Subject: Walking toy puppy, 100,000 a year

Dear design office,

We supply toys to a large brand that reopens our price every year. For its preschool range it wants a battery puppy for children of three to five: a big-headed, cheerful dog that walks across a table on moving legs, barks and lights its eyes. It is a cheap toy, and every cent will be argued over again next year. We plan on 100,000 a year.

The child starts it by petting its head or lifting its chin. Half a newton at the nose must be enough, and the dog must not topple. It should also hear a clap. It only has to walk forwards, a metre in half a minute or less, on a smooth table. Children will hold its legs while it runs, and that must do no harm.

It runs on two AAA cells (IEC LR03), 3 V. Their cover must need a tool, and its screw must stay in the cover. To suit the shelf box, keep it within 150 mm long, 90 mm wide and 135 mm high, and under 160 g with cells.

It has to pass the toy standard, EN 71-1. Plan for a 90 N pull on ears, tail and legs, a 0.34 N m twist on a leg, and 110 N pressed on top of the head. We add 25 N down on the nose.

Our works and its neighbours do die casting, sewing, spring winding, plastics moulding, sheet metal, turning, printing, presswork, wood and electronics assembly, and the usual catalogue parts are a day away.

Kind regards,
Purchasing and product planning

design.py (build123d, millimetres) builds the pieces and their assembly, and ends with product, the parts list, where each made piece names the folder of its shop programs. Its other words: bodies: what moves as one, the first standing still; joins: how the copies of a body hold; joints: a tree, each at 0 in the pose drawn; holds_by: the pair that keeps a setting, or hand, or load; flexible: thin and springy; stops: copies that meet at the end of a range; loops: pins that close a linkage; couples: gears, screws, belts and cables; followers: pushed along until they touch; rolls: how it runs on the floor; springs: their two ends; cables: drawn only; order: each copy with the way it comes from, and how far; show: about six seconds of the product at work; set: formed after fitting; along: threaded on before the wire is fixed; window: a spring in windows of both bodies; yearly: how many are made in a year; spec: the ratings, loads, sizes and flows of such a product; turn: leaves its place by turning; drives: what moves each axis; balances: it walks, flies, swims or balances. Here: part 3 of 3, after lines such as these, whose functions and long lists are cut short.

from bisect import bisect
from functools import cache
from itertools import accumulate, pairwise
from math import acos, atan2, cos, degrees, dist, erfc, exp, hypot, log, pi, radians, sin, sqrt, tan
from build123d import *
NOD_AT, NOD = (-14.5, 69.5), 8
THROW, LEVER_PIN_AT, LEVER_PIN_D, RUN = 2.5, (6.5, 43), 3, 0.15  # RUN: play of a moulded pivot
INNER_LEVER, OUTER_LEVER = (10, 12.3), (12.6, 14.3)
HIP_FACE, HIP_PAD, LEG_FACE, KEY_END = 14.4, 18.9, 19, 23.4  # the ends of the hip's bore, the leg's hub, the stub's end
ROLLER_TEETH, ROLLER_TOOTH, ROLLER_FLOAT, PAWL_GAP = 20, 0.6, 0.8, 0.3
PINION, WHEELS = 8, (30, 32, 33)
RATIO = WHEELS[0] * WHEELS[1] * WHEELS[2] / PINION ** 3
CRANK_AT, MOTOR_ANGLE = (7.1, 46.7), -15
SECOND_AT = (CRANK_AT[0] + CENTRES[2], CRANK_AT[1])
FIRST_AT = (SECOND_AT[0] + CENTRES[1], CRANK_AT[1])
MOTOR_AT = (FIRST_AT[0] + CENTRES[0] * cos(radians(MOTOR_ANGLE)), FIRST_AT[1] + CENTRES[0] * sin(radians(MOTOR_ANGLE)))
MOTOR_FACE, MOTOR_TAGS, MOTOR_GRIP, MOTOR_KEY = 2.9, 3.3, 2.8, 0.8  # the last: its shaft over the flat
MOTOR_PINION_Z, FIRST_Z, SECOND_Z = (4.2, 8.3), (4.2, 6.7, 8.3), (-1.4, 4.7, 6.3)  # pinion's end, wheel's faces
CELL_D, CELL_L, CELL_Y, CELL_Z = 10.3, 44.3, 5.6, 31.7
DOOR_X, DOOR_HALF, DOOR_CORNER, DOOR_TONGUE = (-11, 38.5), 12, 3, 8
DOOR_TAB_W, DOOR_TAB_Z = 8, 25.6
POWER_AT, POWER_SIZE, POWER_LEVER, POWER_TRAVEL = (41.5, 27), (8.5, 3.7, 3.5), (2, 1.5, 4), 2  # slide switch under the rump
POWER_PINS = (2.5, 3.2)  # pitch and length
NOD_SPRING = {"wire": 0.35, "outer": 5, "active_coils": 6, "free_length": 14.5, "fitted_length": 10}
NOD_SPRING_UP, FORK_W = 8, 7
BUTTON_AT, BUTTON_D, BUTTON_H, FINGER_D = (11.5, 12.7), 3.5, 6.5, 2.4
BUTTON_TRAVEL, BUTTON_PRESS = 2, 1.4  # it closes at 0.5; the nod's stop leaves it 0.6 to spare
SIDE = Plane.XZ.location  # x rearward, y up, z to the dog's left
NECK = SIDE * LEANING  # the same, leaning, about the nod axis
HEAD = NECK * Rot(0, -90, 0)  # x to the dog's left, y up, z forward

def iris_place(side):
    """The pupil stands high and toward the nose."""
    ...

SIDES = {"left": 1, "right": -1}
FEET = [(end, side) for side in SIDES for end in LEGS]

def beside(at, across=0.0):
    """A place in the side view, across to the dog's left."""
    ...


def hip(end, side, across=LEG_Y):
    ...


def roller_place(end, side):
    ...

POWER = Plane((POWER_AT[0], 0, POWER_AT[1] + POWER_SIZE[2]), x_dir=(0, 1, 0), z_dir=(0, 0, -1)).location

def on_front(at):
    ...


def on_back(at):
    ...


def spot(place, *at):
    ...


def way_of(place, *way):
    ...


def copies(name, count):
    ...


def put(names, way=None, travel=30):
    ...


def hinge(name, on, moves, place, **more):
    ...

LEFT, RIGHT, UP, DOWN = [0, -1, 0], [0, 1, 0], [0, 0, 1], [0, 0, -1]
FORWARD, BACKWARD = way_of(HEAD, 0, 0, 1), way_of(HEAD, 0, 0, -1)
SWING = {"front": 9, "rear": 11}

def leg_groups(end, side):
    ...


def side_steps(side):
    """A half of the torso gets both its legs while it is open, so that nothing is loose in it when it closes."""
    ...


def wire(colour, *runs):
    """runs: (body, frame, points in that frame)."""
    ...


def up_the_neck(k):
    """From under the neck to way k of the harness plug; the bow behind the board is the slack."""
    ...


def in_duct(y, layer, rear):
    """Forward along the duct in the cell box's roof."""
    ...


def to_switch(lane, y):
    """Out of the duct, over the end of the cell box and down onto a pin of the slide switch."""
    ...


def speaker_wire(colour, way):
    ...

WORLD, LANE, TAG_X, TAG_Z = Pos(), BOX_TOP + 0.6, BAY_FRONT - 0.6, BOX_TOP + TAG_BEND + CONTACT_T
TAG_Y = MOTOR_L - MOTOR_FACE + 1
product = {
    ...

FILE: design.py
    "joints": [
        hinge("nod", "frame", "head", NECK, range=[-NOD, NOD]),
        hinge("crank", "frame", "crank", beside(CRANK_AT)),
        hinge("second gear", "frame", "second gear", beside(SECOND_AT)),
        hinge("first gear", "frame", "first gear", beside(FIRST_AT, FIRST_Z[1])),
        hinge("rotor", "frame", "rotor", beside(MOTOR_AT)),
        *[hinge(f"{end} {side} hip", "frame", f"{end} {side} leg", hip(end, side, HIP_FACE), range=[-SWING[end], SWING[end]]) for end, side in FEET],
        *[{"name": f"{end} {side} roller", "type": "turn-slide", "on": f"{end} {side} leg", "moves": f"{end} {side} roller", "at": spot(roller_place(end, side), 0, 0, 0),
           "axis": [-1, 0, 0], "about": LEFT, "range": {"slide": [0, ROLLER_FLOAT]}, "holds_by": "load"} for end, side in FEET],
        {"name": "power", "type": "slide", "on": "frame", "moves": "power lever", "at": spot(POWER, 0, 0, POWER_SIZE[2]), "axis": RIGHT,
         "range": [0, POWER_TRAVEL], "holds_by": ["Power switch lever-1", "Power switch-1"]},
        *[{"name": f"{name} button", "type": "slide", "on": "frame", "moves": f"{name} button", "at": spot(face(BUTTON_AT), 0, 0, BUTTON_H),
           "axis": way_of(face(BUTTON_AT), 0, 0, -1), "range": [0, BUTTON_TRAVEL]} for name, face in (("front", on_front), ("rear", on_back))],
    ],
    "stops": [{"joint": "nod", "at": NOD, "between": ["Face shell-1", "Neck post-1"]}, {"joint": "nod", "at": -NOD, "between": ["Rear head shell-1", "Neck post-1"]}],
    "loops": [
        *[{"between": [f"front {side} leg", "crank"], "type": "slot", "along": [1, 0, 0], "at": spot(beside(CRANK_AT), way * THROW, 0, way * sum(INNER_LEVER) / 2), "axis": LEFT}
          for side, way in SIDES.items()],
        *[{"between": [f"rear {side} leg", f"front {side} leg"], "type": "slot", "along": [1, 0, 0], "at": spot(SIDE, *LEVER_PIN_AT, way * sum(OUTER_LEVER) / 2), "axis": LEFT}
          for side, way in SIDES.items()],
    ],
    "couples": [
        {"follows": "second gear", "drive": "crank", "ratio": -WHEELS[2] / PINION, "between": ["Second gear-1", "Output gear-1"]},
        {"follows": "first gear", "drive": "second gear", "ratio": -WHEELS[1] / PINION, "between": ["First gear-1", "Second gear-1"]},
        {"follows": "rotor", "drive": "first gear", "ratio": -WHEELS[0] / PINION, "between": ["Motor pinion-1", "First gear-1"]},
    ],
    "followers": [{"joint": "front button", "between": ["Head switch button-1", "Face shell-1"], "toward": -1},
                  {"joint": "rear button", "between": ["Head switch button-2", "Rear head shell-1"], "toward": -1}],
    "springs": [{"copy": "Centring spring-1", "from": ["frame", spot(HEAD, 0, NOD_SPRING_UP, -NOD_SPRING["fitted_length"] / 2)],
                 "to": ["head", spot(HEAD, 0, NOD_SPRING_UP, NOD_SPRING["fitted_length"] / 2)], "window": True}],
    # 0.6 mN m at 6600 rpm through 62 : 1, at 70 %; the peak is the most at which the clutch slips. On spent cells, at 2.2 V, the motor stalls at 52 mN m.
    "drives": [{"joint": "crank", "by": ["Motor-1", "Motor shaft-1"], "rated": 0.025, "peak": 0.04, "speed": round(6600 * 6 / RATIO)}],
    "balances": True,
    "rolls": {"along": [-1, 0, 0], "wheels": [[f"{end} {side} roller.turn", f"Roller-{k}"] for k, (end, side) in enumerate(FEET, 1)]},
    # Supply: 3 V from two AAA cells in series: 0.15 A walking, 0.3 A while the clutch slips, 0.65 A at the start, 0.9 A at most with the voice.
    #   Plus runs through the slide switch (red), minus straight (black), to the harness plug; on the board a 0.5 A resettable fuse feeds all.
    #   The controller has a rail of its own, behind a Schottky diode and 100 uF. The switch cuts the drive; there is no brake or encoder.
    # Motor (4 ohm): a bridge of four MOSFETs (4 A) on the board, by the blue and the white wire of the harness.
    # Speaker (8 ohm): a second bridge, switched by the voice chip that holds the sounds, by the two yellow wires.
    # Microphone: a transistor stage (gain 45) on a filtered rail, at the controller's converter. Head switches and eye LEDs stand at its pins.
    "cables": [
        wire("red", ("frame", WORLD, [(TAG_X, -CELL_Y, TAG_Z), (-9.4, -4.4, 39.3), (-7.6, -2.2, 39), (-5.2, -0.7, 37.4), (-2, -0.45, 36.7),
                                      *in_duct(-0.45, 0, 30)[::-1], *to_switch(-0.45, 0)])),
        wire("red", ("frame", WORLD, [*to_switch(0.45, POWER_PINS[0])[::-1], *in_duct(0.45, 0, 30), (-2.5, 0.45, 36.8), (-5.5, 0.5, 39), (-6.2, -0.5, 44)]), up_the_neck(0)),
        wire("black", ("frame", WORLD, [(TAG_X, CELL_Y, TAG_Z), (-9.8, 4.8, 40.5), (-8.4, 2.5, 42), (-7.5, -1, 44)]), up_the_neck(1)),
        wire("blue", ("frame", WORLD, [(MOTOR_AT[0] - 0.75, TAG_Y, MOTOR_AT[1] - MOTOR_TAGS), (28.2, TAG_Y, 40.4), (26.6, 12.3, 39), (24.8, 9, LANE), (22, 4.8, LANE), (19, 1.8, 38.5),
                                       *in_duct(0.8, 1, 14), (-1.5, 0.5, 37.8), (-4, -0.6, 40), (-5, -2.8, 44.5)]), up_the_neck(2)),
        wire("white", ("frame", WORLD, [(MOTOR_AT[0] + 0.75, TAG_Y, MOTOR_AT[1] + MOTOR_TAGS), (32.6, TAG_Y, 45), (32.3, TAG_Y + 0.1, 41.2), (30.6, 12.3, 38.9), (28, 9.2, LANE),
                                        (24.8, 6, LANE), (21.5, 2, LANE), (18.5, -0.4, 38.1), *in_duct(-0.8, 1, 14), (-1, -0.9, 37.6), (-3.4, -2, 39.2), (-4.6, -4.5, 44)]), up_the_neck(3)),
        speaker_wire("yellow", 1), speaker_wire("yellow", -1),
    ],
    "order": [
        {"group": "crank", "steps": [put("Crank shaft-1"), *[put(f"{part}-1", RIGHT) for part in ("Clutch dog", "Output gear", "Clutch spring", "Clutch washer")],
                                     put("Clutch clip-1", [-1, 0, 0], 10)]},
        {"group": "gearbox", "steps": [
            put("Gearbox case-1"), put(["Motor-1", "Motor shaft-1"], RIGHT), put("Motor pinion-1", LEFT), put(["First gear pin-1", "Second gear pin-1"], LEFT),
            put("Eccentric-2", RIGHT), put("@crank", LEFT), put("Second gear-1", LEFT), put("First gear-1", LEFT), put("Gearbox cover-1", LEFT),
            put(copies("Gearbox screw", 2), LEFT), put("Eccentric-1", LEFT)]},
        *[group for foot in FEET for group in leg_groups(*foot)],
        {"group": "door", "steps": [put("Door-1"), put("Door washer-1", UP)]},
        {"group": "minus contact", "steps": [put("Minus contact-1"), put("Cell spring-1", [1, 0, 0], 10)]},
        {"group": "bridge contact", "steps": [put("Bridge contact-1"), put("Cell spring-2", [-1, 0, 0], 10)]},
        {"group": "cell box", "steps": [put("Cell box-1"), put("Plus contact-1", DOWN), put("@minus contact", DOWN), put("@bridge contact", DOWN), put("Door insert-1", UP)]},
        {"group": "neck", "steps": [put("Neck post-1"), put("Collar-1", way_of(HEAD, 0, -1, 0))]},
        {"group": "right side", "steps": side_steps("right")},
        {"group": "board", "steps": [put("Board-1"), put(["Head switch-1", "Head switch button-1"], FORWARD), put(["Head switch-2", "Head switch button-2"], BACKWARD),
                                     put(["Harness socket-1", "Speaker socket-1"], BACKWARD), put([*copies("Eye LED", 2), "Microphone-1"], FORWARD)]},
        {"group": "face", "steps": [
            put("Face shell-1"), put("Nose-1", FORWARD), put("Nose screw-1", BACKWARD, 45),
            *[{"put": [f"{part}-{k}"], "path": [way_of(HEAD * iris_place(way), 0, 0, -5), way_of(HEAD, 0, 0, -30)]}
              for k, way in enumerate(SIDES.values(), 1) for part in ("Iris", "Eye dome")],
            put("Eye retainer-1", BACKWARD), put(copies("Retainer screw", 2), BACKWARD)]},
        {"group": "back of head", "steps": [put("Rear head shell-1"), put(["Speaker-1", "Speaker cone-1"], FORWARD), put(["Left ear-1", "Right ear-1"], FORWARD)]},
        *side_steps("left"), put("@cell box", RIGHT, 40), put("@gearbox", RIGHT, 40), put(["Power switch-1", "Power switch lever-1"], RIGHT), put("Tail-1", RIGHT),
        put("@neck", RIGHT, 40), put("@right side", RIGHT, 40),  # held by its front leg, which leads the lever's slot onto the crank pin
        put(copies("Torso screw", 3), RIGHT),
        put("Centring spring-1", LEFT, 20), put("@board", FORWARD), put(copies("Board screw", 2), FORWARD), put(["Harness plug-1", "Speaker plug-1"], BACKWARD),
        put("@back of head", BACKWARD, 40), put("@face", FORWARD, 40), put(copies("Head screw", 3), BACKWARD, 35),
        put("Cell-1", DOWN), put("Cell-2", DOWN),
        {"put": ["@door"], "turn": {"at": [DOOR_X[1], 0, DOOR_TAB_Z - 2], "axis": LEFT, "angle": 12}, "path": [[-2, 0, -0.4], [0, 0, -20]]},
        put("Door screw-1", DOWN),
    ],
    "show": [
        {"move": {"power": POWER_TRAVEL}, "seconds": 0.3},
        {"move": {"nod": NOD}, "seconds": 0.5},
        {"move": {"nod": 0}, "light": True, "seconds": 0.4},
        {"move": {"crank": 2160, "roll": 130}, "seconds": 3.4, "steady": True},
        {"move": {"nod": -NOD}, "seconds": 0.6},
        {"move": {"nod": 0}, "seconds": 0.6},
    ],
    "spec": {"grams": 141, "size": [None, None, 120], "volts": 3,
             "loads": [{"joint": "crank", "newton_metres": 0.04}, {"joint": "front left hip", "newton_metres": 0.34}, {"on": "Nose-1", "newtons": 25, "way": DOWN},
                       {"on": "Left ear-1", "newtons": 90, "way": LEFT}, {"on": "Tail-1", "newtons": 90, "way": [1, 0, 0]}]},
}
